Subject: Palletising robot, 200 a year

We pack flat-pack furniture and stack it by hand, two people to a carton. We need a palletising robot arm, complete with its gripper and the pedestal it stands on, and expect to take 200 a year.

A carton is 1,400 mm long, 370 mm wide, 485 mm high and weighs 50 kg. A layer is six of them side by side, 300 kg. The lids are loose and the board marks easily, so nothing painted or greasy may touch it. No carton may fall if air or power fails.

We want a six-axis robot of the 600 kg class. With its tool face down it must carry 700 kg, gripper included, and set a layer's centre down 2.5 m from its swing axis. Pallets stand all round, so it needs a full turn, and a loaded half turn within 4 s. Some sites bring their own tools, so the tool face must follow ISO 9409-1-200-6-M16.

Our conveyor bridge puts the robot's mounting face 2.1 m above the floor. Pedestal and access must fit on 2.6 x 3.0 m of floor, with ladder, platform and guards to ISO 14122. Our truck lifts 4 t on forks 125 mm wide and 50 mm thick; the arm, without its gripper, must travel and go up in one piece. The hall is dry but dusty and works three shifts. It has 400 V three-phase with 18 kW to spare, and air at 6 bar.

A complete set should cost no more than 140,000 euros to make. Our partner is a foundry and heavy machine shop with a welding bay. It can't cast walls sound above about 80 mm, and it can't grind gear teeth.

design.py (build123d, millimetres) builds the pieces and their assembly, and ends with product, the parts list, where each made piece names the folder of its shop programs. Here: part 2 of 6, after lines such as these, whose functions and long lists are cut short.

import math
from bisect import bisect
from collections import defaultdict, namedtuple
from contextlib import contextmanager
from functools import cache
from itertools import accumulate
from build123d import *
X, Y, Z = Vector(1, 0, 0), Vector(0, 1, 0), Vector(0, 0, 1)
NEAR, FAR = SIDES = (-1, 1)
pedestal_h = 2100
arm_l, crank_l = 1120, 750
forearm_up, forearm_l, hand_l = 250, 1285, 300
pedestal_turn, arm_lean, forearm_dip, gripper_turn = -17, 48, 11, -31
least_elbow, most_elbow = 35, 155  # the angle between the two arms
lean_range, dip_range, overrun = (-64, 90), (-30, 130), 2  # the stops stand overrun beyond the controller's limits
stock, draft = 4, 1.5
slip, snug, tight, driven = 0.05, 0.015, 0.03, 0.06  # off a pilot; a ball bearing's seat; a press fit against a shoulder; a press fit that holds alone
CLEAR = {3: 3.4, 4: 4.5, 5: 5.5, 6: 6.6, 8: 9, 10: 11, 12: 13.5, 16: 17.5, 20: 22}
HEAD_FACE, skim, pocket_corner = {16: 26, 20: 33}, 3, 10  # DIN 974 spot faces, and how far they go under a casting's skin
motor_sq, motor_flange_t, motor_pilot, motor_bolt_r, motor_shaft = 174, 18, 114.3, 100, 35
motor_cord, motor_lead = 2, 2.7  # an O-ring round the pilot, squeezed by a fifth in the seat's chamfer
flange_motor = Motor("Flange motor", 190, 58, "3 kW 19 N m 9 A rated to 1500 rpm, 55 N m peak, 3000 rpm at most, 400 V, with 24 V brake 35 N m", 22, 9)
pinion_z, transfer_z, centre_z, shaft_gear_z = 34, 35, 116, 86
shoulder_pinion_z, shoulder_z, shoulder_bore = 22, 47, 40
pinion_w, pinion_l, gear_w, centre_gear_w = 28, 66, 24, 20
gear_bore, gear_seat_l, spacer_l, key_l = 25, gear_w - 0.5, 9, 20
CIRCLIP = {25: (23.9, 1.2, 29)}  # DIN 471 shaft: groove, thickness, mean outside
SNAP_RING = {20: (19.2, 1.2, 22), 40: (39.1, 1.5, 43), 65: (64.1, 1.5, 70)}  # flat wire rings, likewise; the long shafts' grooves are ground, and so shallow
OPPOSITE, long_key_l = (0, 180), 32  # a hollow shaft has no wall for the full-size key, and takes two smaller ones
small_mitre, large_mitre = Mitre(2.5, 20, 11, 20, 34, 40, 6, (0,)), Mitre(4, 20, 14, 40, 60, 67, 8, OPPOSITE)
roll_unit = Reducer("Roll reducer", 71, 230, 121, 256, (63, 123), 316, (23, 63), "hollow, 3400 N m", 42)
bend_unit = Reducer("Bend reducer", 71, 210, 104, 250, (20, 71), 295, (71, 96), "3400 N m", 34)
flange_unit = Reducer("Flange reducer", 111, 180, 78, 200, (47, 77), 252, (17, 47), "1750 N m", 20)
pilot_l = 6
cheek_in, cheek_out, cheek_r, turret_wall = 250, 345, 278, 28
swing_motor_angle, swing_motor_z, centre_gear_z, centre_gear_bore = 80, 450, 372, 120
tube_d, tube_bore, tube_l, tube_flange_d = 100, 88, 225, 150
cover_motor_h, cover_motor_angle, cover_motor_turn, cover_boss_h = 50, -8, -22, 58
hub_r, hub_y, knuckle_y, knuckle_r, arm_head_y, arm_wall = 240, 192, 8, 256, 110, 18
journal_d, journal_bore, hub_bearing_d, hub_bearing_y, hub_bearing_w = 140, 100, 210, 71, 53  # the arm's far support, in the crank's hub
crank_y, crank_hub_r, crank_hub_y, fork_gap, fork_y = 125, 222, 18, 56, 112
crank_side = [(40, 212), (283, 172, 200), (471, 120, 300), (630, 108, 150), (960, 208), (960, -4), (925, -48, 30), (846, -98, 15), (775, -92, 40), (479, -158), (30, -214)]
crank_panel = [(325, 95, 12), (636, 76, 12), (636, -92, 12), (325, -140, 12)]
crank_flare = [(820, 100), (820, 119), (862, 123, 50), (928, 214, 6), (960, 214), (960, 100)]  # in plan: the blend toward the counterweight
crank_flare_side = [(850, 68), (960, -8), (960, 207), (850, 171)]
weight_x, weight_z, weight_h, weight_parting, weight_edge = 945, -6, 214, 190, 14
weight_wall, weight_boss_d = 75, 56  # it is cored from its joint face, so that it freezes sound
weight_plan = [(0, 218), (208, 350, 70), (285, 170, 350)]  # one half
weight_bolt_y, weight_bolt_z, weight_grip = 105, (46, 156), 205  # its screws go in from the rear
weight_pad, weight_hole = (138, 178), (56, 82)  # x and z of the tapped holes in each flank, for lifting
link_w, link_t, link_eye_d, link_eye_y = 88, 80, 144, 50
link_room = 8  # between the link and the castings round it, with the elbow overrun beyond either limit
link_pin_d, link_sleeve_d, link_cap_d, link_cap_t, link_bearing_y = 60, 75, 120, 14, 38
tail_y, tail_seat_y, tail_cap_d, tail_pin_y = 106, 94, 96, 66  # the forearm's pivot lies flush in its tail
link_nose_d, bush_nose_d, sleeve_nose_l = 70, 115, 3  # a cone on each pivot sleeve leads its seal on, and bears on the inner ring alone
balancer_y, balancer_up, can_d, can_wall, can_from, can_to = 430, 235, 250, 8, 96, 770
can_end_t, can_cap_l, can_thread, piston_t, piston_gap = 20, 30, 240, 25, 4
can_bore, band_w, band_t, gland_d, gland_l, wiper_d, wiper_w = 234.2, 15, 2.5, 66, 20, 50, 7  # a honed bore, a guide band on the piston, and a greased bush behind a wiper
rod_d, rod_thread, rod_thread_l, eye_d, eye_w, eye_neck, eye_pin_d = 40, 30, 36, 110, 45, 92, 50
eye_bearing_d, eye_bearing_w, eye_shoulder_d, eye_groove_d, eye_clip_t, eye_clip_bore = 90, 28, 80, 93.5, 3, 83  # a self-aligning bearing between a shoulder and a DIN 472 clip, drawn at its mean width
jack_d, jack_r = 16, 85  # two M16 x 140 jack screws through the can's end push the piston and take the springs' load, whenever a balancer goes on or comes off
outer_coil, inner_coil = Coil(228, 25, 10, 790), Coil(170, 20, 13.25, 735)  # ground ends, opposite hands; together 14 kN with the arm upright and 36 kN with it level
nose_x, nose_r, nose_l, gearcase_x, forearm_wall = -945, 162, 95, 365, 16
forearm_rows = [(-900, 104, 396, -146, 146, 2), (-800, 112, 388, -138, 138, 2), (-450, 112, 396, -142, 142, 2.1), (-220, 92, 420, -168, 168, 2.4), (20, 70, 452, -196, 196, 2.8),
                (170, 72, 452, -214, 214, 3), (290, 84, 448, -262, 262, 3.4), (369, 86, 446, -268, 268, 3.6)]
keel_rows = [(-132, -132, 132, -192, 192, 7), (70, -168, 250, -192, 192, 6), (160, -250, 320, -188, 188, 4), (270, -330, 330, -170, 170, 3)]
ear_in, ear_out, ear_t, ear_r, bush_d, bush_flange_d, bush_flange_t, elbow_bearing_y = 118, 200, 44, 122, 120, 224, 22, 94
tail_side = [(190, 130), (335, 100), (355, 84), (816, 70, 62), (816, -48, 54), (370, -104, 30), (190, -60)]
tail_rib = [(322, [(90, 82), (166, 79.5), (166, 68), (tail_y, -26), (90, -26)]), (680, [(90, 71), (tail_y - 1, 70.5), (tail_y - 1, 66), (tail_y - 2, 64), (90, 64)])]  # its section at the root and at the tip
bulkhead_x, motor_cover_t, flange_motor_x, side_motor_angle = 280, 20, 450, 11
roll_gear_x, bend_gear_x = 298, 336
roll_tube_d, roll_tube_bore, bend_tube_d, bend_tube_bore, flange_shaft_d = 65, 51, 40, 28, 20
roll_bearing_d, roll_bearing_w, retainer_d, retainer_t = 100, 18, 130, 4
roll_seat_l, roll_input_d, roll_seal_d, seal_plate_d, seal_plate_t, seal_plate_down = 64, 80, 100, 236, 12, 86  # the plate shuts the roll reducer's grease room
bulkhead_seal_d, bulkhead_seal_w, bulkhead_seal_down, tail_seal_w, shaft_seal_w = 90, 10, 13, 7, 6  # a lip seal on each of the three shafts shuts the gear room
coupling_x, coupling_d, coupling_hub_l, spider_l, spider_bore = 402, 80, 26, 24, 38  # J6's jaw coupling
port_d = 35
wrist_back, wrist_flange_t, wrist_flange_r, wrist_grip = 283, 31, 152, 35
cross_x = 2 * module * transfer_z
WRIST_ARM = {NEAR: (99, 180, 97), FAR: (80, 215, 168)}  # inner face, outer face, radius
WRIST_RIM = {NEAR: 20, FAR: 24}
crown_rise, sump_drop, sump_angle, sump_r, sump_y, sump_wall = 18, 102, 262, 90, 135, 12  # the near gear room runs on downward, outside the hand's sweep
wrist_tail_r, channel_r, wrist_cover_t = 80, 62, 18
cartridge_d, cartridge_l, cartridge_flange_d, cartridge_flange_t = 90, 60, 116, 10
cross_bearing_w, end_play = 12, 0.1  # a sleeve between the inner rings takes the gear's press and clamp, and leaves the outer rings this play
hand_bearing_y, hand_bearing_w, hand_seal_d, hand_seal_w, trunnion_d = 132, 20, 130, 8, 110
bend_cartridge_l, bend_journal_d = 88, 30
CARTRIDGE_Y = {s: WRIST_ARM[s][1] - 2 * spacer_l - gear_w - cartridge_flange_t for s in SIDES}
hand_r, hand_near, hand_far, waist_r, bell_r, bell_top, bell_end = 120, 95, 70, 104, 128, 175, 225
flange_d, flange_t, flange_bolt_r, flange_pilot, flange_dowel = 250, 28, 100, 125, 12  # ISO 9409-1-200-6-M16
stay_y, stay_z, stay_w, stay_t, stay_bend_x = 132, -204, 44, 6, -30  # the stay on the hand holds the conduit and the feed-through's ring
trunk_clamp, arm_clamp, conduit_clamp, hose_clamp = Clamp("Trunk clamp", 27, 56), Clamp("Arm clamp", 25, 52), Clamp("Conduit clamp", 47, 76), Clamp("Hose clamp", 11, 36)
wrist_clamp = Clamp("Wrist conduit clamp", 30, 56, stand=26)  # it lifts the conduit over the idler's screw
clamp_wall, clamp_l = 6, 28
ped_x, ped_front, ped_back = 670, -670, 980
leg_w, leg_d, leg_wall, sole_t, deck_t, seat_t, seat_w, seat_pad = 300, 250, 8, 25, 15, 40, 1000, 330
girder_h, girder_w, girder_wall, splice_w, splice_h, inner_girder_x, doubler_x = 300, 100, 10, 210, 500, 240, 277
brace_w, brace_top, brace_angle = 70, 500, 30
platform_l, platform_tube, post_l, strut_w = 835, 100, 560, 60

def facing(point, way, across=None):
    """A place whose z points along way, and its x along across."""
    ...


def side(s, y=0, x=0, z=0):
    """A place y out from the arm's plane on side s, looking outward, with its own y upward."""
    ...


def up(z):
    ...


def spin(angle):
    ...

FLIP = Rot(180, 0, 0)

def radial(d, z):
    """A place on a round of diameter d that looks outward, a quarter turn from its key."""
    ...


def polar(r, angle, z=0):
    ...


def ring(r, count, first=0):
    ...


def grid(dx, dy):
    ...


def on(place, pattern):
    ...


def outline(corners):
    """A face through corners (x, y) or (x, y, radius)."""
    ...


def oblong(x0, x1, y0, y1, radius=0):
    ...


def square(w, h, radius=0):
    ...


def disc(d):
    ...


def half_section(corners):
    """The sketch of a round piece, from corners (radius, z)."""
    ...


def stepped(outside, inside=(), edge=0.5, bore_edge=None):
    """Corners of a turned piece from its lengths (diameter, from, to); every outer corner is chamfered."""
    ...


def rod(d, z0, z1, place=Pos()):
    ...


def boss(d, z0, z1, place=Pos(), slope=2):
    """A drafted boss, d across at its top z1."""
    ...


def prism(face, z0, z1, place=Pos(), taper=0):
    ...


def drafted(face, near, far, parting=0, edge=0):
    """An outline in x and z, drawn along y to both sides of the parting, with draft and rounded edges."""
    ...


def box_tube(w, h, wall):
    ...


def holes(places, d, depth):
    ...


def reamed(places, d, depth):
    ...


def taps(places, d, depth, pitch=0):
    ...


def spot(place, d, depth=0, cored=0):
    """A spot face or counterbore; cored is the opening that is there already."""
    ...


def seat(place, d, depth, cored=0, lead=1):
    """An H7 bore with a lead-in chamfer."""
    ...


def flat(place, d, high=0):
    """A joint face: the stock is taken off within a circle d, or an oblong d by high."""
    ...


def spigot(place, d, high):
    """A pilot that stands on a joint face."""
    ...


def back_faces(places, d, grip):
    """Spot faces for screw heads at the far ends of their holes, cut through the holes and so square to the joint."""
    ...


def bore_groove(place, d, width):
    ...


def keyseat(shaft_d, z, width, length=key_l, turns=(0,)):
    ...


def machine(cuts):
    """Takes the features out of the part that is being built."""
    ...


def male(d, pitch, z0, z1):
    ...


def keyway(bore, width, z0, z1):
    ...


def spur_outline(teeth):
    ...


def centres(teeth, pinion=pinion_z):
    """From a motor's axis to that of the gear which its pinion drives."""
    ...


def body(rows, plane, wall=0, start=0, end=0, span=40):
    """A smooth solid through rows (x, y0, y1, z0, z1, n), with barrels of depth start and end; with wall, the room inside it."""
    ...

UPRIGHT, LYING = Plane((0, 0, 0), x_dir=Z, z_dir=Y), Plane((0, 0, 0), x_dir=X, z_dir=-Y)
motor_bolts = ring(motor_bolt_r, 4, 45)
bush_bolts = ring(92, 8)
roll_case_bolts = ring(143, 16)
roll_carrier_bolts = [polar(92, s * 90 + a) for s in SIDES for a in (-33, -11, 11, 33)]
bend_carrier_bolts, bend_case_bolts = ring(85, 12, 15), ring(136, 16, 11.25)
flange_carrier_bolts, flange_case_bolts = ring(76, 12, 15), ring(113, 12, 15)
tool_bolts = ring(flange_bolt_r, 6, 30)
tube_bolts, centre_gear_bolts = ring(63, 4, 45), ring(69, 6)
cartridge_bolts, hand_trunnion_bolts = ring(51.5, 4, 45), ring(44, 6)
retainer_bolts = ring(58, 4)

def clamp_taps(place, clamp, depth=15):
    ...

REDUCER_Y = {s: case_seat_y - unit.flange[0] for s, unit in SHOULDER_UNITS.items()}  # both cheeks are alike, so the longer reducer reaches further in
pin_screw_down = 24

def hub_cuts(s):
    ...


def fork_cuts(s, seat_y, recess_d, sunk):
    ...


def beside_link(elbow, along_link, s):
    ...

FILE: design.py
def link_floor(along_link):
    """The floor of the trough in which the rear link lies when the elbow folds."""
    return beside_link(least_elbow - overrun, along_link, -1)


def link_notch():
    """The room in the crank's bridge into which the rear link dips when the elbow stretches."""
    rear, front = (beside_link(most_elbow + overrun, along_link, 1) for along_link in (520, 640))
    return drafted(outline([rear, (rear[0], crank_hub_r), (front[0], crank_hub_r), front]), link_t / 2 + link_room, link_t / 2 + link_room, crank_parting)


crank_parting, hub_web_d = 22, 168
crank_face_y, hub_web_t = REDUCER_Y[FAR] + pilot_l, 54
weight_face = facing((weight_x, 0, weight_z), X, Y)
weight_bolts = [Pos(s * weight_bolt_y, z) for s in SIDES for z in weight_bolt_z]
crank_cuts = hub_cuts(FAR) + seat(side(FAR, REDUCER_Y[FAR]), hub_bearing_d - tight, REDUCER_Y[FAR] - hub_bearing_y, cored=hub_bearing_d - 2 * stock)
crank_cuts += flat(weight_face * Pos(0, weight_h / 2), 520) + taps(on(weight_face, weight_bolts), 20, 42)
for s in SIDES:
    crank_cuts += fork_cuts(s, fork_y, link_cap_d + 6, crank_y - fork_y)


@cache
def crank_skin():
    with BuildPart() as skin:
        add(drafted(outline(crank_side), crank_y, crank_y, crank_parting, edge=5))
        add(boss(2 * knuckle_r, -200, crank_hub_y, side(FAR)), mode=Mode.SUBTRACT)
        revolve(side(FAR) * half_section([(0, crank_hub_y), (crank_hub_r + 3, crank_hub_y), (crank_hub_r + 4, crank_parting), (crank_hub_r - 2, crank_face_y - 12, 12), (195, crank_face_y + stock), (0, crank_face_y + stock)]), Axis.Y)
        for s in SIDES:
            add(prism(outline([(x, s * y, *r) for x, y, *r in crank_flare]), -20, 220) & drafted(outline(crank_flare_side), 240, 240, crank_parting))
            extrude(side(NEAR, -s * (crank_y + 1)) * outline(crank_panel), s * 36, taper=8, mode=Mode.SUBTRACT)
        split(bisect_by=Plane.YZ.offset(weight_x + stock), keep=Keep.BOTTOM)
    return skin.part


@cache
def crank_cores():
    with BuildPart() as slot:
        trough = [link_floor(164), link_floor(470)]
        add(drafted(outline([(200, -260, 25), (trough[0][0], -260, 25), trough[0], (*trough[1], 6), (200, trough[1][1], 25)]), crank_y - 52, crank_y - 52, crank_parting))
        add(rod(2 * (knuckle_r + 30), -crank_y, crank_y, side(FAR)), mode=Mode.SUBTRACT)
        add([rod(130, fork_gap, crank_y, side(s, 0, crank_l)) for s in SIDES], mode=Mode.SUBTRACT)
        add([rod(link_sleeve_d - 2 * stock, -160, 160, side(FAR, 0, crank_l)), link_notch()])
    web, bore, floor = hub_bearing_y - 7, hub_bearing_d / 2 - stock, crank_face_y - hub_web_t
    with BuildPart() as hub:
        revolve(side(FAR) * half_section([(0, -30), (186, -30), (190, crank_parting), (186, floor, 20), (130, floor), (120, web - 14), (hub_web_d / 2, web - 14),
                                          (hub_web_d / 2, web), (bore - 4, web), (bore - 4, hub_bearing_y + stock), (bore, hub_bearing_y + stock), (bore, crank_face_y + 50), (0, crank_face_y + 50)]), Axis.Y)
        add(prism((oblong(100, 300, -165, 155) & (disc(2 * knuckle_r + 10) - disc(300))).face(), -floor, -crank_hub_y - 26, side(NEAR)))
    return slot.part, hub.part


def make_crank():
    with BuildPart() as crank:
        add(crank_skin())
        add(list(crank_cores()), mode=Mode.SUBTRACT)
        machine(crank_cuts)
    return crank.part


weight_l = weight_plan[-1][0]
weight_joint, weight_back = facing((0, 0, 0), -X, -Y), facing((weight_l, 0, 0), X, Y)


def weight_flank(s, x, z, proud=0):
    """A place on the counterweight's slanting flank, with its own y upward."""
    (_, y0), (x1, y1, _) = weight_plan[:2]
    out = Vector(y0 - y1, s * x1).normalized()
    return facing(Vector(x, s * (y0 + (y1 - y0) * x / x1), z) + out * proud, out, Z.cross(out))


counterweight_cuts = (flat(weight_joint * Pos(0, weight_h / 2), 520) + holes(on(weight_joint, weight_bolts), CLEAR[20], weight_grip + 2)
                      + [c for p in on(weight_back, weight_bolts) for c in spot(p, 36, weight_l - weight_grip, cored=CLEAR[20])])
weight_lifting_cuts = taps([weight_flank(s, *weight_pad, 8) for s in SIDES], 16, 30) + taps([weight_flank(s, *weight_hole) for s in SIDES], 12, 24)


def weight_outline(front=-14):
    (_, y0), (x1, y1, _) = weight_plan[:2]
    half = [(front, y0 + front * (y1 - y0) / x1), *weight_plan[1:]]
    return outline(half + [(x, -y, *r) for x, y, *r in half[::-1]])


@cache
def counterweight_skin():
    plan = weight_outline()
    with BuildPart() as skin:
        add(up(weight_parting) * Rot(90, 0, 0) * drafted(plan, weight_parting, weight_h - weight_parting, edge=weight_edge))
        for s in SIDES:
            add(prism(outline([(-26, -26, 24), (26, -26, 24), (28, 12), (26, 28, 6), (-26, 28, 6), (-28, 12)]), -24, 0, weight_flank(s, *weight_pad, 8)))
        split(bisect_by=Plane.YZ.offset(-stock))
    return skin.part


@cache
def weight_trough(wall=0):
    (x0, z0), (x1, z1) = link_floor(164), link_floor(520)
    return Pos(-weight_x, 0, -weight_z - 2 * wall) * drafted(outline([(x0, z0), (x1, z1, 10), (x0, z1)]), fork_gap + wall, fork_gap + wall, edge=5)


@cache
def counterweight_hollow():
    with BuildPart() as hollow:
        extrude(up(weight_wall) * Face(weight_outline(-weight_wall - 14).outer_wire().offset_2d(-weight_wall)), weight_h - 2 * weight_wall)
        fillet([edge for edge in hollow.edges() if edge.center().X > 0 and edge.bounding_box().size.Z < 1], 12)
        add([weight_trough(25), *(rod(weight_boss_d, -weight_l, 60, p) for p in on(weight_joint, weight_bolts))], mode=Mode.SUBTRACT)
    return hollow.part


def make_counterweight():
    with BuildPart() as weight:
        add(counterweight_skin())
        add([weight_trough(), counterweight_hollow()], mode=Mode.SUBTRACT)
        machine(counterweight_cuts + weight_lifting_cuts)
    return weight.part


rear_link_cuts = [c for s in SIDES for z in (0, arm_l) for c in spot(side(s, link_eye_y, 0, z), link_eye_d + 4, cored=82) + seat(side(s, link_eye_y, 0, z), 95 - tight, link_eye_y - link_bearing_y + 23, cored=82)]


@cache
def rear_link_skin():
    with BuildPart() as skin:
        add(drafted(outline([(-58, 0), (58, 0), (link_w / 2, 160, 400), (link_w / 2, arm_l - 160, 400), (58, arm_l), (-58, arm_l), (-link_w / 2, arm_l - 160, 400), (-link_w / 2, 160, 400)]),
                    link_t / 2, link_t / 2, edge=5))
        for s in SIDES:
            add([boss(link_eye_d, 0, link_eye_y + stock, side(s, 0, 0, z)) for z in (0, arm_l)])
            extrude(side(s, link_t / 2 + 1) * oblong(-29, 29, 110, arm_l - 110, 24), -17, taper=15, mode=Mode.SUBTRACT)
    return skin.part


def rear_link_cores():
    return [rod(84, -90, 90, side(FAR, 0, 0, z)) for z in (0, arm_l)]


def make_rear_link():
    with BuildPart() as link:
        add(rear_link_skin())
        add(rear_link_cores(), mode=Mode.SUBTRACT)
        machine(rear_link_cuts)
    return link.part


# ---------------------------------------------------------------- forearm

def along(x, z=forearm_up):
    """A place on the J4 axis that looks rearward, with its own y upward."""
    return facing((x, 0, z), X, Y)


gearcase_corners = [(-282, -75, 30), (-150, -162, 60), (150, -162, 60), (282, -75, 30), (282, 145, 30), (150, 204, 80), (-150, 204, 80), (-282, 145, 30)]
gearcase_bolts = [Pos(s * x, y) for s in SIDES for x, y in ((75, -148), (160, -134), (250, -76), (245, 142), (150, 184), (50, 190))]
gearcase_dowels = [Pos(-205, -105), Pos(200, 163)]
bulkhead_windows = ring(86, 4, 45)
nose = along(nose_x) * FLIP
top_pads = [Pos(x, 0, z) for x, z in ((-866, 416), (-453, 418), (-305, 420), (-150, 434), (70, 458))]
flank_pads = [side(NEAR, y, x, 234) for x, y in ((-57, 190), (68, 204))]
level_plug, roll_plugs = side(NEAR, 268, 294, 284), [along(nose_x + seal_plate_down - seal_plate_t - 7) * spin(angle) * radial(2 * nose_r, 0) for angle in (-45, -135)]
forearm_ports = (taps([level_plug], 10, 31, pitch=1) + taps(roll_plugs, 10, 14, pitch=1) + holes(roll_plugs, 6, 46) + taps(flank_pads, 8, 10)
                 + holes(on(along(bulkhead_x + stock), bulkhead_windows), port_d, 40))
side_pad, nose_pad = facing((110, 216, 300), Y, Vector(1, 0, 2)), along(-730) * spin(-35) * radial(300, 0)
forearm_cuts = (spot(nose, 2 * nose_r + 4, cored=240) + seat(nose, roll_unit.body_d, roll_seat_l, cored=240) + taps(on(nose, roll_case_bolts), 12, 26)
                + flat(along(gearcase_x, forearm_up + 30), 600, 390) + taps(on(along(gearcase_x), gearcase_bolts), 10, 24) + reamed(on(along(gearcase_x), gearcase_dowels), 8, 12)
                + seat(nose * up(-roll_seat_l), seal_plate_d, seal_plate_down - roll_seat_l, cored=seal_plate_d - 2 * stock) + taps(on(along(bulkhead_x), retainer_bolts), 6, 15)
                + spot(along(bulkhead_x), retainer_d + 2, cored=80) + seat(along(bulkhead_x), roll_bearing_d - tight, roll_bearing_w, cored=80)
                + seat(along(bulkhead_x - roll_bearing_w), bulkhead_seal_d, bulkhead_seal_down, cored=80)
                + clamp_taps(side_pad, arm_clamp) + clamp_taps(nose_pad, conduit_clamp, 12) + [c for at in top_pads for c in clamp_taps(at, conduit_clamp)])
for s in SIDES:
    forearm_cuts += (spot(side(s, ear_out), 2 * ear_r + 4, cored=110) + seat(side(s, ear_out), bush_d, ear_t + 1, cored=110)
                     + taps(on(side(s, ear_out), bush_bolts), 12, 32) + fork_cuts(s, tail_seat_y, tail_cap_d + 1, tail_y - tail_seat_y))


@cache
def forearm_skin():
    with BuildPart() as skin:
        add(body(forearm_rows, LYING))
        split(bisect_by=Plane.YZ.offset(gearcase_x - 12), keep=Keep.BOTTOM)
        add(body(keel_rows, UPRIGHT, start=132))
        revolve(along(nose_x) * half_section([(0, -stock), (nose_r, -stock), (nose_r, nose_l, 12), (120, nose_l + 30), (0, nose_l + 30)]), Axis((0, 0, forearm_up), X))
        add(prism(outline(gearcase_corners), -34, stock, along(gearcase_x)))
        add(drafted(outline(tail_side), tail_y, tail_y, edge=6))
        add([boss(84, -100, 0, side_pad, slope=4), prism(square(clamp_l + 8, 98, 8), -30, 0, nose_pad, taper=2), *(prism(square(clamp_l + 2, 136), -50, 0, at) for at in top_pads)])
        add([boss(24, -14, 0, at, slope=15) for at in (level_plug, *flank_pads)])
        for s in SIDES:
            add(prism(square(112, 76, 14), 215, 272, side(s, 0, 292, 226), taper=8))
            add(boss(2 * ear_r, 0, ear_out + stock, side(s), slope=1))
            add(Solid.make_loft([Wire.make_polygon([(x, s * y, z) for y, z in corners]) for x, corners in tail_rib], ruled=True))
    return skin.part


@cache
def forearm_cores():
    """The shaft tunnel with the gear room, the slot for the lower arm, and the slot for the rear link."""
    with BuildPart() as tunnel:
        add(body(forearm_rows, LYING, forearm_wall))
        split(bisect_by=Plane.YZ.offset(bulkhead_x - 34), keep=Keep.BOTTOM)
        split(bisect_by=Plane.YZ.offset(nose_x + seal_plate_down + 12), keep=Keep.TOP)
        add(prism(outline([(-520, 60), (-330, 146), (-70, 158), (100, 158), (220, 60)]), -300, 300, side(NEAR)), mode=Mode.SUBTRACT)
        add([rod(roll_unit.body_d - 14, -180, roll_seat_l - stock, along(nose_x)), rod(seal_plate_d - 2 * stock, 0, seal_plate_down + 20, along(nose_x))])
        add(rod(bulkhead_seal_d - 2 * stock, -60, 20, along(bulkhead_x)))
        add([rod(port_d - 5, -60, 20, p) for p in on(along(bulkhead_x), bulkhead_windows)])
        with BuildSketch(Plane(along(bulkhead_x + stock))):
            Circle(143)
            add(outline([(s * x, y, 30) for s in SIDES for x, y in ((130, -118), (215, -60), (215, 120), (130, 162))[::s]]))
            for angle in (side_motor_angle, 180 - side_motor_angle):
                with Locations(polar(centres(shaft_gear_z) / 2, angle)):
                    SlotCenterToCenter(centres(shaft_gear_z), 128, rotation=angle)
        extrude(amount=gearcase_x - bulkhead_x + 150)
    with BuildPart() as elbow_slot:
        add(drafted(outline([(-420, 80), (-320, 128, 100), (-70, 140), (83, 140, 60), (330, -110), (330, -190), (-420, -190)]), ear_in, ear_in))
        add(rod(bush_d - 2 * stock, -250, 250, side(FAR)))
        add(prism((outline([(-108, 0), (-150, 124, 15), (85, 124, 15), (165, 50, 15), (108, 0)]) + disc(224)).face(), ear_t - ear_out, ear_out - ear_t, side(NEAR)))
    with BuildPart() as link_slot:
        add(drafted(oblong(470, 880, -150, 104, 20), fork_gap, fork_gap))
        add(rod(link_sleeve_d - 2 * stock, -150, 150, side(FAR, 0, crank_l)))
        add(drafted(outline([(345, -84, 12), (500, -68), (500, 56), (340, 60), (190, 70, 8)]), 76, 76))
    return tunnel.part, elbow_slot.part, link_slot.part


def make_forearm():
    with BuildPart() as forearm:
        add(forearm_skin())
        for core in forearm_cores():
            add(core, mode=Mode.SUBTRACT)
        machine(forearm_cuts + forearm_ports)
    return forearm.part


side_motors = {s: polar(centres(shaft_gear_z), 90 - s * (90 - side_motor_angle), motor_cover_t) for s in SIDES}
centre_motor = up(flange_motor_x - gearcase_x)
gearcase_plugs = [Pos(0, y, motor_cover_t) for y in (-122, 135)]
motor_cover_cuts = taps(gearcase_plugs, 10, motor_cover_t + 2, pitch=1) + holes(on(up(motor_cover_t), gearcase_bolts), CLEAR[10], motor_cover_t) + reamed([p * FLIP for p in gearcase_dowels], 8, 10)
for p in (*side_motors.values(), up(motor_cover_t)):
    motor_cover_cuts += seat(p, motor_pilot, motor_cover_t + 0.5, cored=110, lead=motor_lead) + taps(on(p, motor_bolts), 12, motor_cover_t + 4)


def make_motor_cover():
    with BuildPart() as cover:
        extrude(outline(gearcase_corners), motor_cover_t)
        machine(motor_cover_cuts)
    return cover.part


# ---------------------------------------------------------------- wrist

crown, sump = polar(-crown_rise, sump_angle), polar(sump_drop, sump_angle)


def wrist_round(s, inset=0):
    """The head of a wrist arm: a round on the far side, a tall oval on the near."""
    r, low = WRIST_ARM[s][2] - inset, sump_r - inset
    if s == FAR:
        return disc(2 * r)
    turn = math.degrees(math.acos((r - low) / (crown_rise + sump_drop)))
    flanks = [tuple((at * polar(radius, sump_angle + j * turn)).position)[:2] for at, radius, j in ((crown, r, 1), (sump, low, 1), (sump, low, -1), (crown, r, -1))]
    return (crown * disc(2 * r) + sump * disc(2 * low) + outline(flanks)).face()


def wrist_arm_outline(s, with_sump=True):
    with BuildSketch() as arm:
        add(wrist_round(s) if with_sump else disc(2 * WRIST_ARM[s][2] + 8))
        add(oblong(0, wrist_back, -wrist_tail_r, wrist_tail_r, 45))
        fillet([v for v in arm.vertices() if 40 < v.X < 160 and abs(abs(v.Y) - wrist_tail_r) < 0.01], 25 if s == FAR else 40)
    return arm.face()


def wrist_side(s, y, x=0):
    """A place on a wrist arm that looks outward, with its x toward the forearm."""
    return facing((x, s * y, 0), Y * s, X)


def wrist_cover_bolts(s):
    r, tail = WRIST_ARM[s][2] - 10.5, [Pos(x, j * (wrist_tail_r - 10)) for x in ((175, 245) if s == FAR else (110, 175, 245)) for j in SIDES]
    if s == FAR:
        return [polar(r, a) for a in range(45, 316, 30)] + tail
    return ([crown * polar(r, sump_angle - a) for a in range(90, 211, 30)] + [sump * polar(sump_r - 10.5, sump_angle + a) for a in range(-90, 61, 30)]
            + [Pos(-r - 3, -30)] + tail)


def wrist_cover_dowels(s):
    return [(crown if s == NEAR else Pos()) * polar(WRIST_ARM[s][2] - 10.5, 150 if s == FAR else 157), Pos(268, -42)]


wrist_rear = along(wrist_back, 0)
wrist_port, hand_port = along(cross_x - 61, 0) * FLIP, up(hand_r + 3)  # for checking the bevel gears' mesh and for grease
hand_seal_seat, wrist_bolt_places = wrist_side(NEAR, hand_bearing_y - hand_bearing_w), on(wrist_rear * up(-pilot_l), roll_carrier_bolts)
bend_reducer_y = hand_far - pilot_l
bend_seat_y = bend_reducer_y + bend_unit.flange[0]
wrist_housing_cuts = (flat(wrist_rear, 600) + seat(wrist_rear, roll_unit.carrier_d, pilot_l, cored=90) + holes(wrist_bolt_places, CLEAR[16], wrist_grip + skim) + back_faces(wrist_bolt_places, 16, wrist_grip)
                      + spot(wrist_side(FAR, WRIST_ARM[FAR][1]), bend_unit.flange_d + 2, WRIST_ARM[FAR][1] - bend_seat_y, cored=240)
                      + seat(wrist_side(FAR, bend_seat_y), bend_unit.body_d, bend_seat_y - WRIST_ARM[FAR][0] + 1, cored=240) + taps(on(wrist_side(FAR, bend_seat_y), bend_case_bolts), 10, 19)
                      + seat(wrist_side(NEAR, hand_bearing_y), 150, hand_bearing_w, cored=118) + seat(hand_seal_seat, hand_seal_d, hand_seal_w + 2, cored=118) + holes([wrist_port], port_d, 22))
for s in SIDES:
    joint_face, floor = wrist_side(s, WRIST_ARM[s][1]), wrist_side(s, CARTRIDGE_Y[s], cross_x)
    wrist_housing_cuts += (flat(joint_face, 640) + taps(on(joint_face, wrist_cover_bolts(s)), 6, 15) + reamed(on(joint_face, wrist_cover_dowels(s)), 8, 12)
                           + spot(floor, cartridge_flange_d + 2, cored=80) + seat(floor, cartridge_d, cartridge_l + 2, cored=80) + taps(on(floor, cartridge_bolts), 6, 14))

@cache
def wrist_housing_skin():
    with BuildPart() as skin:
        revolve(wrist_rear * half_section([(0, stock), (wrist_flange_r, stock), (wrist_flange_r, -wrist_flange_t - 6, 15), (84, -120), (0, -120)]), Axis.X)
        for s in SIDES:
            extrude(wrist_side(s, 0) * Face(wrist_arm_outline(s).outer_wire().offset_2d(WRIST_ARM[s][1] / 57)), WRIST_ARM[s][1] + stock, taper=1)
    return skin.part


@cache
def wrist_housing_cores():
    """The gap in which the hand swings, and the gear rooms."""
    with BuildPart() as gap:
        back = wrist_back - wrist_flange_t
        add(prism(oblong(-220, back, -220, 220), -WRIST_ARM[FAR][0], WRIST_ARM[NEAR][0], side(NEAR)))
        add(prism(outline([(cross_x - 61, -61, 60), (back + 9, -61), (back + 9, 61), (cross_x - 61, 61, 60)]), -200, 200, side(NEAR)), mode=Mode.SUBTRACT)
        add(prism(square(140, 218, 40), 0, pilot_l + wrist_grip + skim, wrist_rear * FLIP, taper=2), mode=Mode.SUBTRACT)
        add(prism((oblong(-220, 140, -220, -40) - wrist_arm_outline(NEAR, with_sump=False)).face(), WRIST_ARM[NEAR][0], sump_y, wrist_side(NEAR, 0)))
    with BuildPart() as rooms:
        add(prism(wrist_round(NEAR, WRIST_RIM[NEAR]), sump_y + sump_wall, CARTRIDGE_Y[NEAR] + stock + 90, wrist_side(NEAR, 0)))
        add(rod(cartridge_d - 2 * stock, -200, 200, side(NEAR, 0, cross_x)))
        add(rod(cartridge_d + 4, cartridge_l - CARTRIDGE_Y[FAR], CARTRIDGE_Y[NEAR] - cartridge_l, side(NEAR, 0, cross_x)))
        add(rod(cartridge_d + 2, 0, 130, along(cross_x, 0)))
        for s in SIDES:
            with BuildSketch(Plane(wrist_side(s, CARTRIDGE_Y[s] + stock))):
                Circle(WRIST_ARM[s][2] - WRIST_RIM[s] + 2 * (s == NEAR))
                SlotCenterPoint((cross_x / 2, 0), (cross_x, 0), 2 * channel_r - 2)
            extrude(amount=90)
        add(rod(bend_unit.body_d - 2 * stock, WRIST_ARM[FAR][0], 200, side(FAR)))
        add(rod(2 * (WRIST_ARM[FAR][2] - WRIST_RIM[FAR]), bend_seat_y + stock, 200, side(FAR)))
        add([rod(hand_seal_d - 2 * stock, WRIST_ARM[NEAR][0], 200, side(NEAR)), rod(140, stock, 60, hand_seal_seat)])
    return gap.part, rooms.part


def make_wrist_housing():
    with BuildPart() as housing:
        add(wrist_housing_skin())
        for core in wrist_housing_cores():
            add(core, mode=Mode.SUBTRACT)
        machine(wrist_housing_cuts)
    return housing.part


bell = up(-bell_end) * FLIP
input_bearing_z = -130
stay_place, stay_bolts = facing((stay_bend_x, stay_y, stay_z), Y, -X), [Pos(stay_bend_x + s * 13, 0) for s in SIDES]
stay_pad_cuts = taps(on(stay_place, stay_bolts), 8, 12)
hand_housing_cuts = (spot(side(FAR, hand_far), 2 * hand_r - 4, cored=bend_unit.carrier_d - 10) + seat(side(FAR, hand_far), bend_unit.carrier_d, pilot_l, cored=110) + taps(on(side(FAR, bend_reducer_y), bend_carrier_bolts), 12, 24)
                     + spot(side(NEAR, hand_near), 134, cored=56) + seat(side(NEAR, hand_near), 66, 30, cored=56) + taps(on(side(NEAR, hand_near), hand_trunnion_bolts), 8, 20)
                     + spot(bell, 2 * bell_r + 4, cored=190) + seat(bell, flange_unit.body_d, 33, cored=90) + taps(on(bell, flange_case_bolts), 10, 24)
                     + seat(up(input_bearing_z) * FLIP, 62, 16, cored=54) + holes([hand_port], port_d, 28))


@cache
def hand_housing_skin():
    with BuildPart() as skin:
        with BuildSketch(mode=Mode.PRIVATE) as waist:
            Circle(hand_r + 3)
            add(oblong(-waist_r, waist_r, -bell_top - 20, 0))
            fillet([v for v in waist.vertices() if -100 < v.Y < -10], 80)
        add(drafted(waist.face(), hand_near - 3, hand_far - 3, edge=3))
        add(boss(2 * hand_r - 8, 0, hand_far + stock, side(FAR), slope=1))
        add(boss(130, 0, hand_near + stock, side(NEAR)))
        revolve(half_section([(0, -bell_end - stock), (bell_r, -bell_end - stock), (bell_r, -bell_top - 3, 8), (0, -bell_top + 2)]))
        add(prism(square(52, 36, 5), -16, 0, side(FAR, stay_y, 0, stay_z), taper=2))
    return skin.part


@cache
def hand_housing_core():
    with BuildPart() as core:
        revolve(side(FAR) * half_section([(0, -140), (29, -140), (29, -66), (100, -66, 12), (100, 31, 12), (22, 31), (22, hand_far - 14), (56, hand_far - 14), (55, 110), (0, 110)]), Axis.Y)
        revolve(half_section([(0, -50), (28, -50), (28, -bell_end + 29), (96, -bell_end + 29), (96, -bell_end - 50), (0, -bell_end - 50)]))
        extrude(up(input_bearing_z) * oblong(-74, 74, -62, 48, 36), 28 - bell_end - input_bearing_z)
    return core.part


def make_hand_housing():
    with BuildPart() as housing:
        add(hand_housing_skin())
        add(hand_housing_core(), mode=Mode.SUBTRACT)
        machine(hand_housing_cuts + stay_pad_cuts)
    return housing.part


wrist_clamp_at = Pos(215, 0, wrist_cover_t)


def wrist_plug_cuts(s):
    r = WRIST_ARM[s][2] - WRIST_RIM[s] - 18
    plugs = [Pos(0, -r), Pos(0, r)] if s == FAR else [sump * polar(sump_r - WRIST_RIM[s] - 18, sump_angle), crown * polar(-r, sump_angle)]
    return taps(on(up(wrist_cover_t), plugs), 10, wrist_cover_t + 2, pitch=1) + clamp_taps(wrist_clamp_at, wrist_clamp, 10) * (s == FAR)


def wrist_cover_cuts(s):
    top = up(wrist_cover_t)
    return (flat(FLIP, 640) + holes(on(top, wrist_cover_bolts(s)), CLEAR[6], wrist_cover_t) + [c for p in on(top, wrist_cover_bolts(s)) for c in spot(p, 11, 6)]
            + reamed([p * FLIP for p in wrist_cover_dowels(s)], 8, 10) + seat(Pos(cross_x / 2, 0) * FLIP, gear_bore, 10) + holes([top * Pos(cross_x / 2, 0)], CLEAR[12], wrist_cover_t))


@cache
def wrist_cover_skin(s):
    with BuildPart() as skin:
        add(prism(wrist_arm_outline(s), -stock, wrist_cover_t, taper=draft))
        fillet(skin.faces().sort_by(Axis.Z)[-1].edges(), 4)
    return skin.part


def wrist_cover(s):
    with BuildPart() as cover:
        add(wrist_cover_skin(s))
        machine(wrist_cover_cuts(s) + wrist_plug_cuts(s))
    return cover.part


def make_near_wrist_cover():
    return wrist_cover(NEAR)


def make_far_wrist_cover():
    return wrist_cover(FAR)


motor_spacer_l, motor_spacer_bore = flange_motor_x - gearcase_x - motor_cover_t, coupling_d + 10
motor_spacer_cuts = (seat(up(motor_spacer_l), motor_pilot, 7, lead=motor_lead) + spot(up(motor_spacer_l), motor_spacer_bore, motor_spacer_l + 5.5) + spigot(FLIP, motor_pilot, 5)
                     + holes(on(up(motor_spacer_l), motor_bolts), CLEAR[12], motor_spacer_l + 5))


def make_motor_spacer():
    with BuildPart() as spacer:
        extrude(up(-5) * square(motor_sq, motor_sq), motor_spacer_l + 5)
        machine(motor_spacer_cuts)
    return spacer.part


# ---------------------------------------------------------------- turned pieces

Turned = namedtuple("Turned", "outside inside cuts threads grooves", defaults=((), [], [], []))


def turned(piece, edge=0.5, bore_edge=0.5):
    with BuildPart() as part:
        revolve(half_section(stepped(piece.outside, piece.inside, edge, bore_edge)))
        for d, z0, z1 in piece.grooves:
            revolve(Plane.XZ * oblong(d / 2, d / 2 + 5, z0, z1), mode=Mode.SUBTRACT)
        machine(piece.cuts)
    return part.part


def ring_groove(sizes, z, way):
    """The groove of a ring that bears on the face at z and lies toward way from it."""
    return (sizes[0], *sorted((z, z + way * (sizes[1] + 0.1))))


def pivot_spacer(bore, face_d, collar_d, half):
    """Its collar centres it in the cast bore, and the cones lead the pin in."""
    mouth = bore + 4.5
    return Turned([(face_d, -half, 6 - half), (collar_d, 6 - half, half - 6), (face_d, half - 6, half)],
                  [((mouth, bore + 0.5), -half, 5 - half), (bore + 0.5, 5 - half, half - 5), ((bore + 0.5, mouth), half - 5, half)])


def female(d, pitch, z0, z1):
    return [{**male(d, pitch, z0, z1)[0], "male": False}]


eye_from, eye_to, eye_collar_d, eye_cap_t = balancer_y - eye_bearing_w / 2, balancer_y + eye_bearing_w / 2, 58, 15
eye_collar_y = cheek_out + cover_boss_h
flange_top, shaft_shoulder_y = ear_out + bush_flange_t, ear_out + 5
eye_seat = [(eye_collar_d, eye_collar_y, eye_from), (eye_pin_d - snug, eye_from, eye_to - 0.5)]
shaft_half = [(100 - snug, elbow_bearing_y - 1, shaft_shoulder_y), ((90, 72), shaft_shoulder_y, eye_collar_y), *eye_seat]
elbow_shaft = Turned([*((d[::-1] if isinstance(d, tuple) else d, -z1, -z0) for d, z0, z1 in shaft_half[::-1]), (100 + tight, 1 - elbow_bearing_y, elbow_bearing_y - 1), *shaft_half], (),
                     taps([up(eye_to - 0.5), FLIP * up(eye_to - 0.5)], 12, 28))  # it carries both balancers' pull past the aluminium ears
bush_nose_y, link_nose_y = elbow_bearing_y + sleeve_nose_l, link_bearing_y + sleeve_nose_l
elbow_bush = Turned([((bush_nose_d, bush_d - slip), elbow_bearing_y, bush_nose_y), (bush_d - slip, bush_nose_y, ear_out), (bush_flange_d, ear_out, flange_top)],
                    [(100, elbow_bearing_y, shaft_shoulder_y + 0.5), (91, shaft_shoulder_y + 0.5, flange_top)],
                    holes(on(up(flange_top), bush_bolts), CLEAR[12], bush_flange_t))
elbow_spacer = pivot_spacer(100, 114, 133, elbow_bearing_y - 32)  # faced to suit: it sets the taper bearings' preload
link_spacer = pivot_spacer(link_pin_d, 71, 81, link_bearing_y - 23)  # likewise
pin_groove = (eye_collar_y - pin_screw_down - 5.5, eye_collar_y - pin_screw_down + 5.5)
balancer_pin = Turned([(eye_pin_d + tight, eye_collar_y - 44, pin_groove[0]), (eye_pin_d - 4, *pin_groove), (eye_pin_d + tight, pin_groove[1], eye_collar_y), *eye_seat], (), taps([up(eye_to - 0.5)], 12, 28))
eye_cap = Turned([(eye_collar_d, 0, eye_clip_t + 1), (82, eye_clip_t + 1, eye_cap_t)], [(CLEAR[12], 0, eye_cap_t)])


def pivot_pin(head_d, head_from, head_to, end):
    return Turned([(head_d, -head_to, -head_from), (link_sleeve_d - slip, -head_from, -link_nose_y), ((link_sleeve_d - slip, link_nose_d), -link_nose_y, -link_bearing_y),
                   (link_pin_d + tight, -link_bearing_y, link_bearing_y - 1), (link_pin_d - slip, link_bearing_y - 1, end)], (), taps([up(end)], 20, 40))


def pivot_cap(head_d, head_from, head_to, *bores):
    return Turned([((link_nose_d, link_sleeve_d - slip), link_bearing_y, link_nose_y), (link_sleeve_d - slip, link_nose_y, head_from), (head_d, head_from, head_to)], list(bores))


link_head, tail_head, tail_screw_y = (link_cap_d, fork_y, fork_y + link_cap_t), (tail_cap_d, tail_seat_y, tail_y), tail_y - 20
link_pin, tail_pin = pivot_pin(*link_head, fork_y - 12), pivot_pin(*tail_head, tail_pin_y)
link_cap = pivot_cap(*link_head, (link_pin_d, link_bearing_y, fork_y - 10), (CLEAR[20], fork_y - 10, fork_y + link_cap_t))
tail_cap = pivot_cap(*tail_head, (link_pin_d, link_bearing_y, tail_pin_y + 2), (CLEAR[20], tail_pin_y + 2, tail_screw_y), (HEAD_FACE[20], tail_screw_y, tail_y))
cable_tube = Turned([(tube_d - slip, -tube_l, 0), (tube_flange_d, 0, 8)], [((tube_bore + 6, tube_bore), -tube_l, 10 - tube_l), (tube_bore, 10 - tube_l, -2), ((tube_bore, tube_bore + 12), -2, 8)],
                    holes(on(up(8), tube_bolts), CLEAR[6], 8))
tool_flange = Turned([(flange_d, 0, flange_t + 4)], [(flange_pilot, 0, 10), (100, 10, flange_t), (flange_unit.carrier_d, flange_t, flange_t + 4)],
                     holes(on(FLIP, flange_carrier_bolts), CLEAR[12], flange_t) + [c for p in on(FLIP, flange_carrier_bolts) for c in spot(p, 20, 13)]
                     + taps(on(FLIP, tool_bolts), 16, flange_t + 8) + reamed([FLIP * Pos(flange_bolt_r, 0)], flange_dowel, 16))
centring_ring = Turned([(flange_pilot - slip, -9, 10)], [(100, -9, 10)])
sleeve_from, sleeve_to = cross_bearing_w - cartridge_l, cartridge_flange_t - cross_bearing_w
cross_shaft_sleeve = Turned([(31, 0, sleeve_to - sleeve_from)], [(gear_bore + 0.1, 0, sleeve_to - sleeve_from)])
cartridge = Turned([(cartridge_d - slip, -cartridge_l, 0), (cartridge_flange_d, 0, cartridge_flange_t)],
                   [(47, -cartridge_l, sleeve_from), (40, sleeve_from, sleeve_to - end_play), (47, sleeve_to - end_play, cartridge_flange_t)],
                   holes(on(up(cartridge_flange_t), cartridge_bolts), CLEAR[6], cartridge_flange_t))
bend_cartridge = cartridge._replace(outside=[(cartridge_d - slip, -bend_cartridge_l, 0), cartridge.outside[1]],
                                    inside=[(55, -bend_cartridge_l, 17 - bend_cartridge_l), (48, 17 - bend_cartridge_l, -25), (40, -25, cartridge_flange_t - 15), (47, cartridge_flange_t - 15, cartridge_flange_t)])
hand_face, trunnion_collar = hand_near - CARTRIDGE_Y[NEAR], hand_bearing_y - CARTRIDGE_Y[NEAR]
hand_trunnion = Turned([(66 - slip, -cartridge_l, hand_face), ((trunnion_d - 3, trunnion_d + snug), hand_face, hand_face + 5),  # the cone leads it through the seal's lip
                        (trunnion_d + snug, hand_face + 5, trunnion_collar), (122, trunnion_collar, cartridge_flange_t)], cartridge.inside,
                       holes(on(up(cartridge_flange_t), hand_trunnion_bolts), CLEAR[8], cartridge_flange_t - hand_face))
GEAR_Y = {s: CARTRIDGE_Y[s] + cartridge_flange_t + spacer_l for s in SIDES}


def mitre_key_z(mitre):
    return mitre.back - 11.5


def cross_shaft(s, mitre, middle):
    return Turned([(mitre.bore + (snug if mitre is small_mitre else 0), mitre.back - 23, mitre.back), *middle, (gear_bore + 0.01, middle[-1][2], GEAR_Y[s] + gear_seat_l)], (),
                  keyseat(mitre.bore, mitre_key_z(mitre), mitre.key, turns=mitre.key_turns) + keyseat(gear_bore, GEAR_Y[s] + gear_w / 2, 8) + taps([up(GEAR_Y[s] + gear_seat_l)], 8, 18))


bend_collar_y, bend_step_y = CARTRIDGE_Y[FAR] - bend_cartridge_l, CARTRIDGE_Y[FAR] + bend_cartridge.inside[-1][1]  # the step is ground to suit: it sets the taper bearings' preload
bend_cross_shaft = cross_shaft(FAR, large_mitre, [(48, large_mitre.back, bend_collar_y - 3), (37, bend_collar_y - 3, bend_collar_y), (bend_journal_d + 0.01, bend_collar_y, bend_collar_y + 17),
                                                  (bend_journal_d - 0.5, bend_collar_y + 17, bend_step_y)])
flange_cross_shaft = cross_shaft(NEAR, small_mitre, [(31, small_mitre.back, CARTRIDGE_Y[NEAR] - cartridge_l)])
gear_spacer = Turned([(31, 0, spacer_l)], [(gear_bore + 0.1, 0, spacer_l)])
idler_rib, idler_top = 2, 1 - spacer_l
idler_foot = idler_top - gear_w - idler_rib
idler_stud = Turned([(gear_bore, idler_foot - 4, idler_top), (31, idler_top, idler_top + 2), (64, idler_top + 2, 0), (gear_bore - slip, 0, 9)], (), taps([up(9)], 12, 22),
                    grooves=[ring_groove(CIRCLIP[gear_bore], idler_foot, -1)])
seal_plate = Turned([(seal_plate_d - 3 * slip, 0, seal_plate_t)], [(roll_input_d + 8, 0, 2), (roll_seal_d, 2, seal_plate_t)])

pin_to_pin = math.hypot(arm_l * math.sin(math.radians(arm_lean)), arm_l * math.cos(math.radians(arm_lean)) - balancer_up)
rod_out = pin_to_pin - (arm_l - balancer_up)
piston_home = can_from + can_end_t + piston_gap
piston_l, spring_guide_d, cap_flange_t = piston_t + 15, inner_coil.outer - 2 * inner_coil.wire - 2, 8
rod_l = arm_l - balancer_up - eye_neck - piston_home
can_l = can_to - cap_flange_t - can_from - can_end_t / 2
balancer_can = Turned([(can_d, 0, can_l)], [(can_bore, 0, can_l - 30), (can_thread + 1, can_l - 30, can_l - 24), (can_thread, can_l - 24, can_l)], [], female(can_thread, 2, can_l, can_l - 24))
jack_places = [FLIP * Pos(0, s * jack_r) for s in SIDES]
can_end = Turned([(can_d, 0, can_end_t / 2), (can_d - 2 * can_wall - 0.5, can_end_t / 2, can_end_t)], (), taps(jack_places, jack_d, can_end_t + 5))
breather_place, gland_nipple, gland_top = Pos(-50, 0, can_cap_l), spin(-90) * radial(gland_d, can_cap_l + 7), can_cap_l + gland_l
can_cap_bolts = ring(104, 8)
can_cap = Turned([(spring_guide_d, -20, 0), (can_thread, 0, 17), (can_thread - 3.5, 17, can_cap_l - cap_flange_t), (can_d, can_cap_l - cap_flange_t, can_cap_l)], [(48, -20, can_cap_l)],
                 taps(on(up(can_cap_l), can_cap_bolts), 8, 14) + taps([breather_place], 10, 10, pitch=1) + holes([breather_place], 5, can_cap_l + 20), male(can_thread, 2, 0, 17))  # the screws hold the driving plate of the spring press, and stay in the cap
rod_bush = Turned([(48 + driven, -20, can_cap_l), (gland_d, can_cap_l, gland_top)], [(rod_d, -20, can_cap_l), (rod_d + 4, can_cap_l, gland_top - wiper_w), (wiper_d, gland_top - wiper_w, gland_top)],
                  taps([gland_nipple], 6, 14))
rod_play = 0.16  # chrome and the bush's press fit take up 0.1 of it
band_d, band_from = round(can_bore), (piston_t - band_w) / 2
balancer_piston = Turned([(band_d - 2, 0, piston_t), (spring_guide_d, piston_t, piston_l)], [(rod_thread, 0, piston_l)], holes([Pos(45, 0, piston_l)], 8, piston_l), female(rod_thread, 2, piston_l, 0),
                         [(band_d - 2 * band_t, band_from, band_from + band_w + 0.2)])
balancer_rod = Turned([(rod_thread, 2, piston_l - 5), (rod_thread - 3.5, piston_l - 5, piston_l), (rod_d - rod_play, piston_l, rod_l), (rod_thread - 3.5, rod_l, rod_l + 5), (rod_thread, rod_l + 5, rod_l + rod_thread_l)],
                      (), [], male(rod_thread, 2, 2, piston_l - 5) + male(rod_thread, 2, rod_l + rod_thread_l, rod_l + 5))


def make_elbow_shaft():
    return turned(elbow_shaft)


def make_elbow_bush():
    return turned(elbow_bush)


def make_elbow_spacer():
    return turned(elbow_spacer)


def make_link_spacer():
    return turned(link_spacer)


def make_balancer_pin():
    return turned(balancer_pin)


def make_eye_cap():
    return turned(eye_cap)


def make_link_pin():
    return turned(link_pin)


def make_link_cap():
    return turned(link_cap)


def make_tail_pin():
    return turned(tail_pin)


def make_painted_link_cap():
    return turned(tail_cap)


def make_cable_tube():
    return turned(cable_tube)


def make_tool_flange():
    return turned(tool_flange)


def make_centring_ring():
    return turned(centring_ring)


def make_cartridge():
    return turned(cartridge)


def make_bend_cartridge():
    return turned(bend_cartridge)


def make_hand_trunnion():
    return turned(hand_trunnion)


def make_bend_cross_shaft():
    return turned(bend_cross_shaft)


def make_flange_cross_shaft():
    return turned(flange_cross_shaft)


def make_cross_shaft_sleeve():
    return turned(cross_shaft_sleeve)


def make_gear_spacer():
    return turned(gear_spacer)


def make_idler_stud():
    return turned(idler_stud)


def make_seal_plate():
    return turned(seal_plate)


def make_balancer_can():
    return turned(balancer_can)


def make_can_end():
    return turned(can_end)


def make_can_cap():
    return turned(can_cap)


def make_rod_bush():
    return turned(rod_bush)


def make_balancer_piston():
    return turned(balancer_piston)


def make_balancer_rod():
    return turned(balancer_rod)


eye_bore_cuts = (seat(up(eye_w / 2), eye_bearing_d - snug, (eye_w + eye_bearing_w) / 2, cored=70) + spot(up(-eye_bearing_w / 2), eye_shoulder_d, (eye_w - eye_bearing_w) / 2 + 0.5, cored=70)
                 + bore_groove(up(eye_bearing_w / 2 + eye_clip_t + 0.15), eye_groove_d, eye_clip_t + 0.15))
rod_eye_cuts = eye_bore_cuts + taps([facing((eye_neck, 0, 0), X, Y)], rod_thread, rod_thread_l + 3, pitch=2)


def eye_outline(neck, neck_w):
    with BuildSketch() as eye:
        Circle(eye_d / 2)
        add(oblong(0, neck, -neck_w / 2, neck_w / 2))
        fillet([v for v in eye.vertices() if 1 < v.X < neck - 1], 30)
    return eye.face()


def rod_eye_outline():
    return eye_outline(eye_neck, 56)


def can_eye_outline():
    return eye_outline(can_from, 100)


def make_rod_eye():
    with BuildPart() as eye:
        extrude(rod_eye_outline(), eye_w / 2, both=True)
        machine(rod_eye_cuts)
    return eye.part


def make_can_eye():
    with BuildPart() as eye:
        extrude(can_eye_outline(), eye_w / 2, both=True)
        machine(eye_bore_cuts)
    return eye.part


spring_from, spring_to = piston_home + rod_out + piston_t, can_to - can_cap_l


def coil_spring(coil):
    with BuildPart() as spring:
        extrude(disc(coil.outer) - disc(coil.outer - 2 * coil.wire), spring_to - spring_from)
    return spring.part


def make_outer_spring():
    return coil_spring(outer_coil)


def make_inner_spring():
    return coil_spring(inner_coil)


# ---------------------------------------------------------------- gears and the three wrist shafts

Gear = namedtuple("Gear", "teeth width hub_d length bores key cuts", defaults=(0, []))


def with_set_screw(gear, d):
    return gear._replace(cuts=taps([radial(gear.hub_d, (gear.width + gear.length) / 2)], d, round((gear.hub_d - gear.bores[-1][0]) / 2) + 3))


motor_pinion = with_set_screw(Gear(pinion_z, pinion_w, 56, pinion_l, [(motor_shaft, 0, pinion_l)], 10), 8)
shoulder_pinion = motor_pinion._replace(teeth=shoulder_pinion_z)
shoulder_gear = Gear(shoulder_z, gear_w, 0, gear_w, [(shoulder_bore - tight, 0, gear_w)], 12)
transfer_gear = Gear(transfer_z, gear_w, 0, gear_w, [(gear_bore - 0.02, 0, gear_w)], 8)
idler_gear = Gear(transfer_z, gear_w, 0, gear_w, [(47 - snug, 0, (gear_w - idler_rib) / 2), (41, (gear_w - idler_rib) / 2, (gear_w + idler_rib) / 2), (47 - snug, (gear_w + idler_rib) / 2, gear_w)])
roll_gear = with_set_screw(Gear(shaft_gear_z, gear_w, 82, roll_gear_x + gear_w - bulkhead_x, [(roll_tube_d - tight, 0, roll_gear_x + gear_w - bulkhead_x)], 8), 6)
roll_gear = roll_gear._replace(cuts=roll_gear.cuts + holes(on(FLIP, retainer_bolts), 30, gear_w))  # the retainer's screws go in through these
bend_gear = with_set_screw(Gear(shaft_gear_z, gear_w, 64, gear_w + 12, [(47 - snug, 0, 14), (bend_tube_d - tight, 14, gear_w + 12)], 8), 6)
centre_gear = Gear(centre_z, centre_gear_w, 0, centre_gear_w, [], 0, seat(FLIP, centre_gear_bore, centre_gear_w + 0.5, cored=centre_gear_bore - 4) + holes(on(FLIP, centre_gear_bolts), CLEAR[8], centre_gear_w))
centre_gear_windows = ring(122, 6, 30)


def spur_gear(gear):
    with BuildPart() as wheel:
        extrude(spur_outline(gear.teeth), gear.width, dir=Z)
        if gear.hub_d:
            add(rod(gear.hub_d, gear.width, gear.length))
        if gear.bores:
            revolve(half_section([(0, 0), (0, gear.length), *stepped([(400, 0, gear.length)], gear.bores)[4:]]), mode=Mode.SUBTRACT)
        if gear.key:
            add(keyway(round(gear.bores[-1][0]), gear.key, 0, gear.length), mode=Mode.SUBTRACT)
        machine(gear.cuts)
    return wheel.part


def make_motor_pinion():
    return spur_gear(motor_pinion)


def make_shoulder_pinion():
    return spur_gear(shoulder_pinion)


def make_shoulder_gear():
    return spur_gear(shoulder_gear)


def make_transfer_gear():
    return spur_gear(transfer_gear)


def make_idler_gear():
    return spur_gear(idler_gear)


def make_roll_gear():
    return spur_gear(roll_gear)


def make_bend_gear():
    return spur_gear(bend_gear)


def make_centre_gear():
    with BuildPart() as wheel:
        add(spur_gear(centre_gear))
        add([rod(60, 0, centre_gear_w, p) for p in centre_gear_windows], mode=Mode.SUBTRACT)
    return wheel.part


apex_x = cross_x - forearm_l
roll_face_x, roll_socket = wrist_back - pilot_l - forearm_l, (124, 160)
roll_from, roll_to = roll_face_x + roll_socket[0], roll_gear_x + gear_w
bend_from, bend_to = apex_x + large_mitre.back - 23, bend_gear_x + gear_w - 15
shaft_from, shaft_to = apex_x + small_mitre.back - 23, flange_motor_x - flange_motor.shaft_l - 1
roll_keys, bend_keys, shaft_key_x = (roll_from + 18, roll_to - 31), (apex_x + mitre_key_z(large_mitre), bend_to - 11), apex_x + mitre_key_z(small_mitre)
steady_x = -345  # a thin bearing on each inner shaft lifts its whirling speed to over 4,000 rpm
ground_edge, honed_edge = 0.4, 0.1


def long_shaft(d, z0, z1, front, rear, steady_w=0, bonded=()):
    """Its lengths: only the seats are at size, so that rings and gears slide along the rest. A bonded seat has play for retaining compound."""
    ends = [z0, z0 + front, *([steady_x - 8, steady_x + steady_w + 8] if steady_w else []), z1 - rear, z1]
    return [(d - (slip if k in bonded else 0.1 * (k % 2)), a, b) for k, (a, b) in enumerate(zip(ends, ends[1:]))]


def steady_grooves(d, width):
    return [ring_groove(SNAP_RING[d], steady_x, -1), ring_groove(SNAP_RING[d], steady_x + width, 1)]


tail_seat_x, shaft_seal_x = roll_to - 16, bend_to - shaft_seal_w
roll_tube = Turned(long_shaft(roll_tube_d, roll_from, roll_to, 40, 80), [(roll_tube_bore, roll_from, tail_seat_x), (52 + snug, tail_seat_x, roll_to)],
                   keyseat(roll_tube_d, roll_keys[0], 8, long_key_l, OPPOSITE) + keyseat(roll_tube_d, roll_keys[1], 8), grooves=[ring_groove(SNAP_RING[roll_tube_d], bulkhead_x - roll_bearing_w, -1)])
bend_tube = Turned(long_shaft(bend_tube_d, bend_from, bend_to, 48, 44, 6, bonded=(2,)),
                   [(bend_tube_bore + slip, bend_from, bend_from + 16), (bend_tube_bore, bend_from + 16, shaft_seal_x), (bend_tube_bore + slip, shaft_seal_x, bend_to)],
                   keyseat(bend_tube_d, bend_keys[0], 8, turns=OPPOSITE) + keyseat(bend_tube_d, bend_keys[1], 8),
                   grooves=[ring_groove(SNAP_RING[bend_tube_d], roll_face_x + 16, 1), *steady_grooves(bend_tube_d, 6)])
flange_shaft = Turned(long_shaft(flange_shaft_d, shaft_from, shaft_to, 50, 60, 4, bonded=(2, 4)), (),
                      keyseat(flange_shaft_d, shaft_key_x, 6), grooves=[ring_groove(SNAP_RING[flange_shaft_d], bend_gear_x + gear_w, 1), *steady_grooves(flange_shaft_d, 4)])


def make_roll_tube():
    return turned(roll_tube, ground_edge, honed_edge)


def make_bend_tube():
    return turned(bend_tube, ground_edge, honed_edge)


def make_flange_shaft():
    return turned(flange_shaft, ground_edge)


# ---------------------------------------------------------------- sawn pieces: z along the stock

Bar = namedtuple("Bar", "kind w h wall length cuts mitres", defaults=([], (0, 0)))
head_bar_ports = [Pos(-19, 0), Pos(19, 0)]


def bar_section(bar):
    if bar.kind == "box":
        return box_tube(bar.w, bar.h, bar.wall)
    if bar.kind == "tube":
        return disc(bar.w) - disc(bar.w - 2 * bar.wall)
    if bar.kind == "round":
        return disc(bar.w)
    if bar.kind == "angle":
        return oblong(0, bar.w, 0, bar.h) - oblong(bar.wall, bar.w + 1, bar.wall, bar.h + 1)
    if bar.kind == "channel":
        return oblong(-bar.w / 2, bar.w / 2, 0, bar.h) - oblong(bar.wall - bar.w / 2, bar.w / 2 - bar.wall, bar.wall, bar.h + 1)
    if bar.kind == "extrusion":
        return (square(bar.w, bar.h) & spin(45) * square(82, 82)).face() - [Pos(0, s * 19) * square(bar.w - 2 * bar.wall, 14) for s in SIDES]
    return square(bar.w, bar.h)


def sawn(bar):
    with BuildPart() as piece:
        extrude(up(-bar.w) * bar_section(bar), bar.length + 2 * bar.w, dir=Z)
        for z, mitre, keep in ((0, bar.mitres[0], Keep.TOP), (bar.length, bar.mitres[1], Keep.BOTTOM)):
            split(bisect_by=Plane(up(z) * Rot(0, -mitre, 0)), keep=keep)
        machine(bar.cuts)
    return piece.part


ped_top, leg_x, girder_in = -seat_t - deck_t, ped_x - leg_w / 2, 2 * leg_wall + girder_w
legs_y, ped_d = (ped_front + leg_d / 2, ped_back - leg_d / 2), ped_back - ped_front
leg = Bar("box", leg_w, leg_d, leg_wall, pedestal_h + ped_top - sole_t)
front_girder = Bar("channel", girder_h, girder_w, girder_wall, 2 * (ped_x - leg_w))
side_girder = front_girder._replace(length=ped_d - 2 * leg_d)
inner_girder = front_girder._replace(length=ped_d - 2 * girder_in)
front_brace = Bar("box", brace_w, brace_w, 4, front_girder.length / math.cos(math.radians(brace_angle)), [], (brace_angle, brace_angle))
side_brace = front_brace._replace(length=side_girder.length / math.cos(math.radians(brace_angle)))
platform_y = (ped_front + 2 * leg_wall + platform_tube / 2, ped_back - 2 * leg_wall - platform_tube / 2)
handrail_bolts, splice_t, rail_pad_t, handrail_plate_t = grid(76, 56), 15, 12, 10
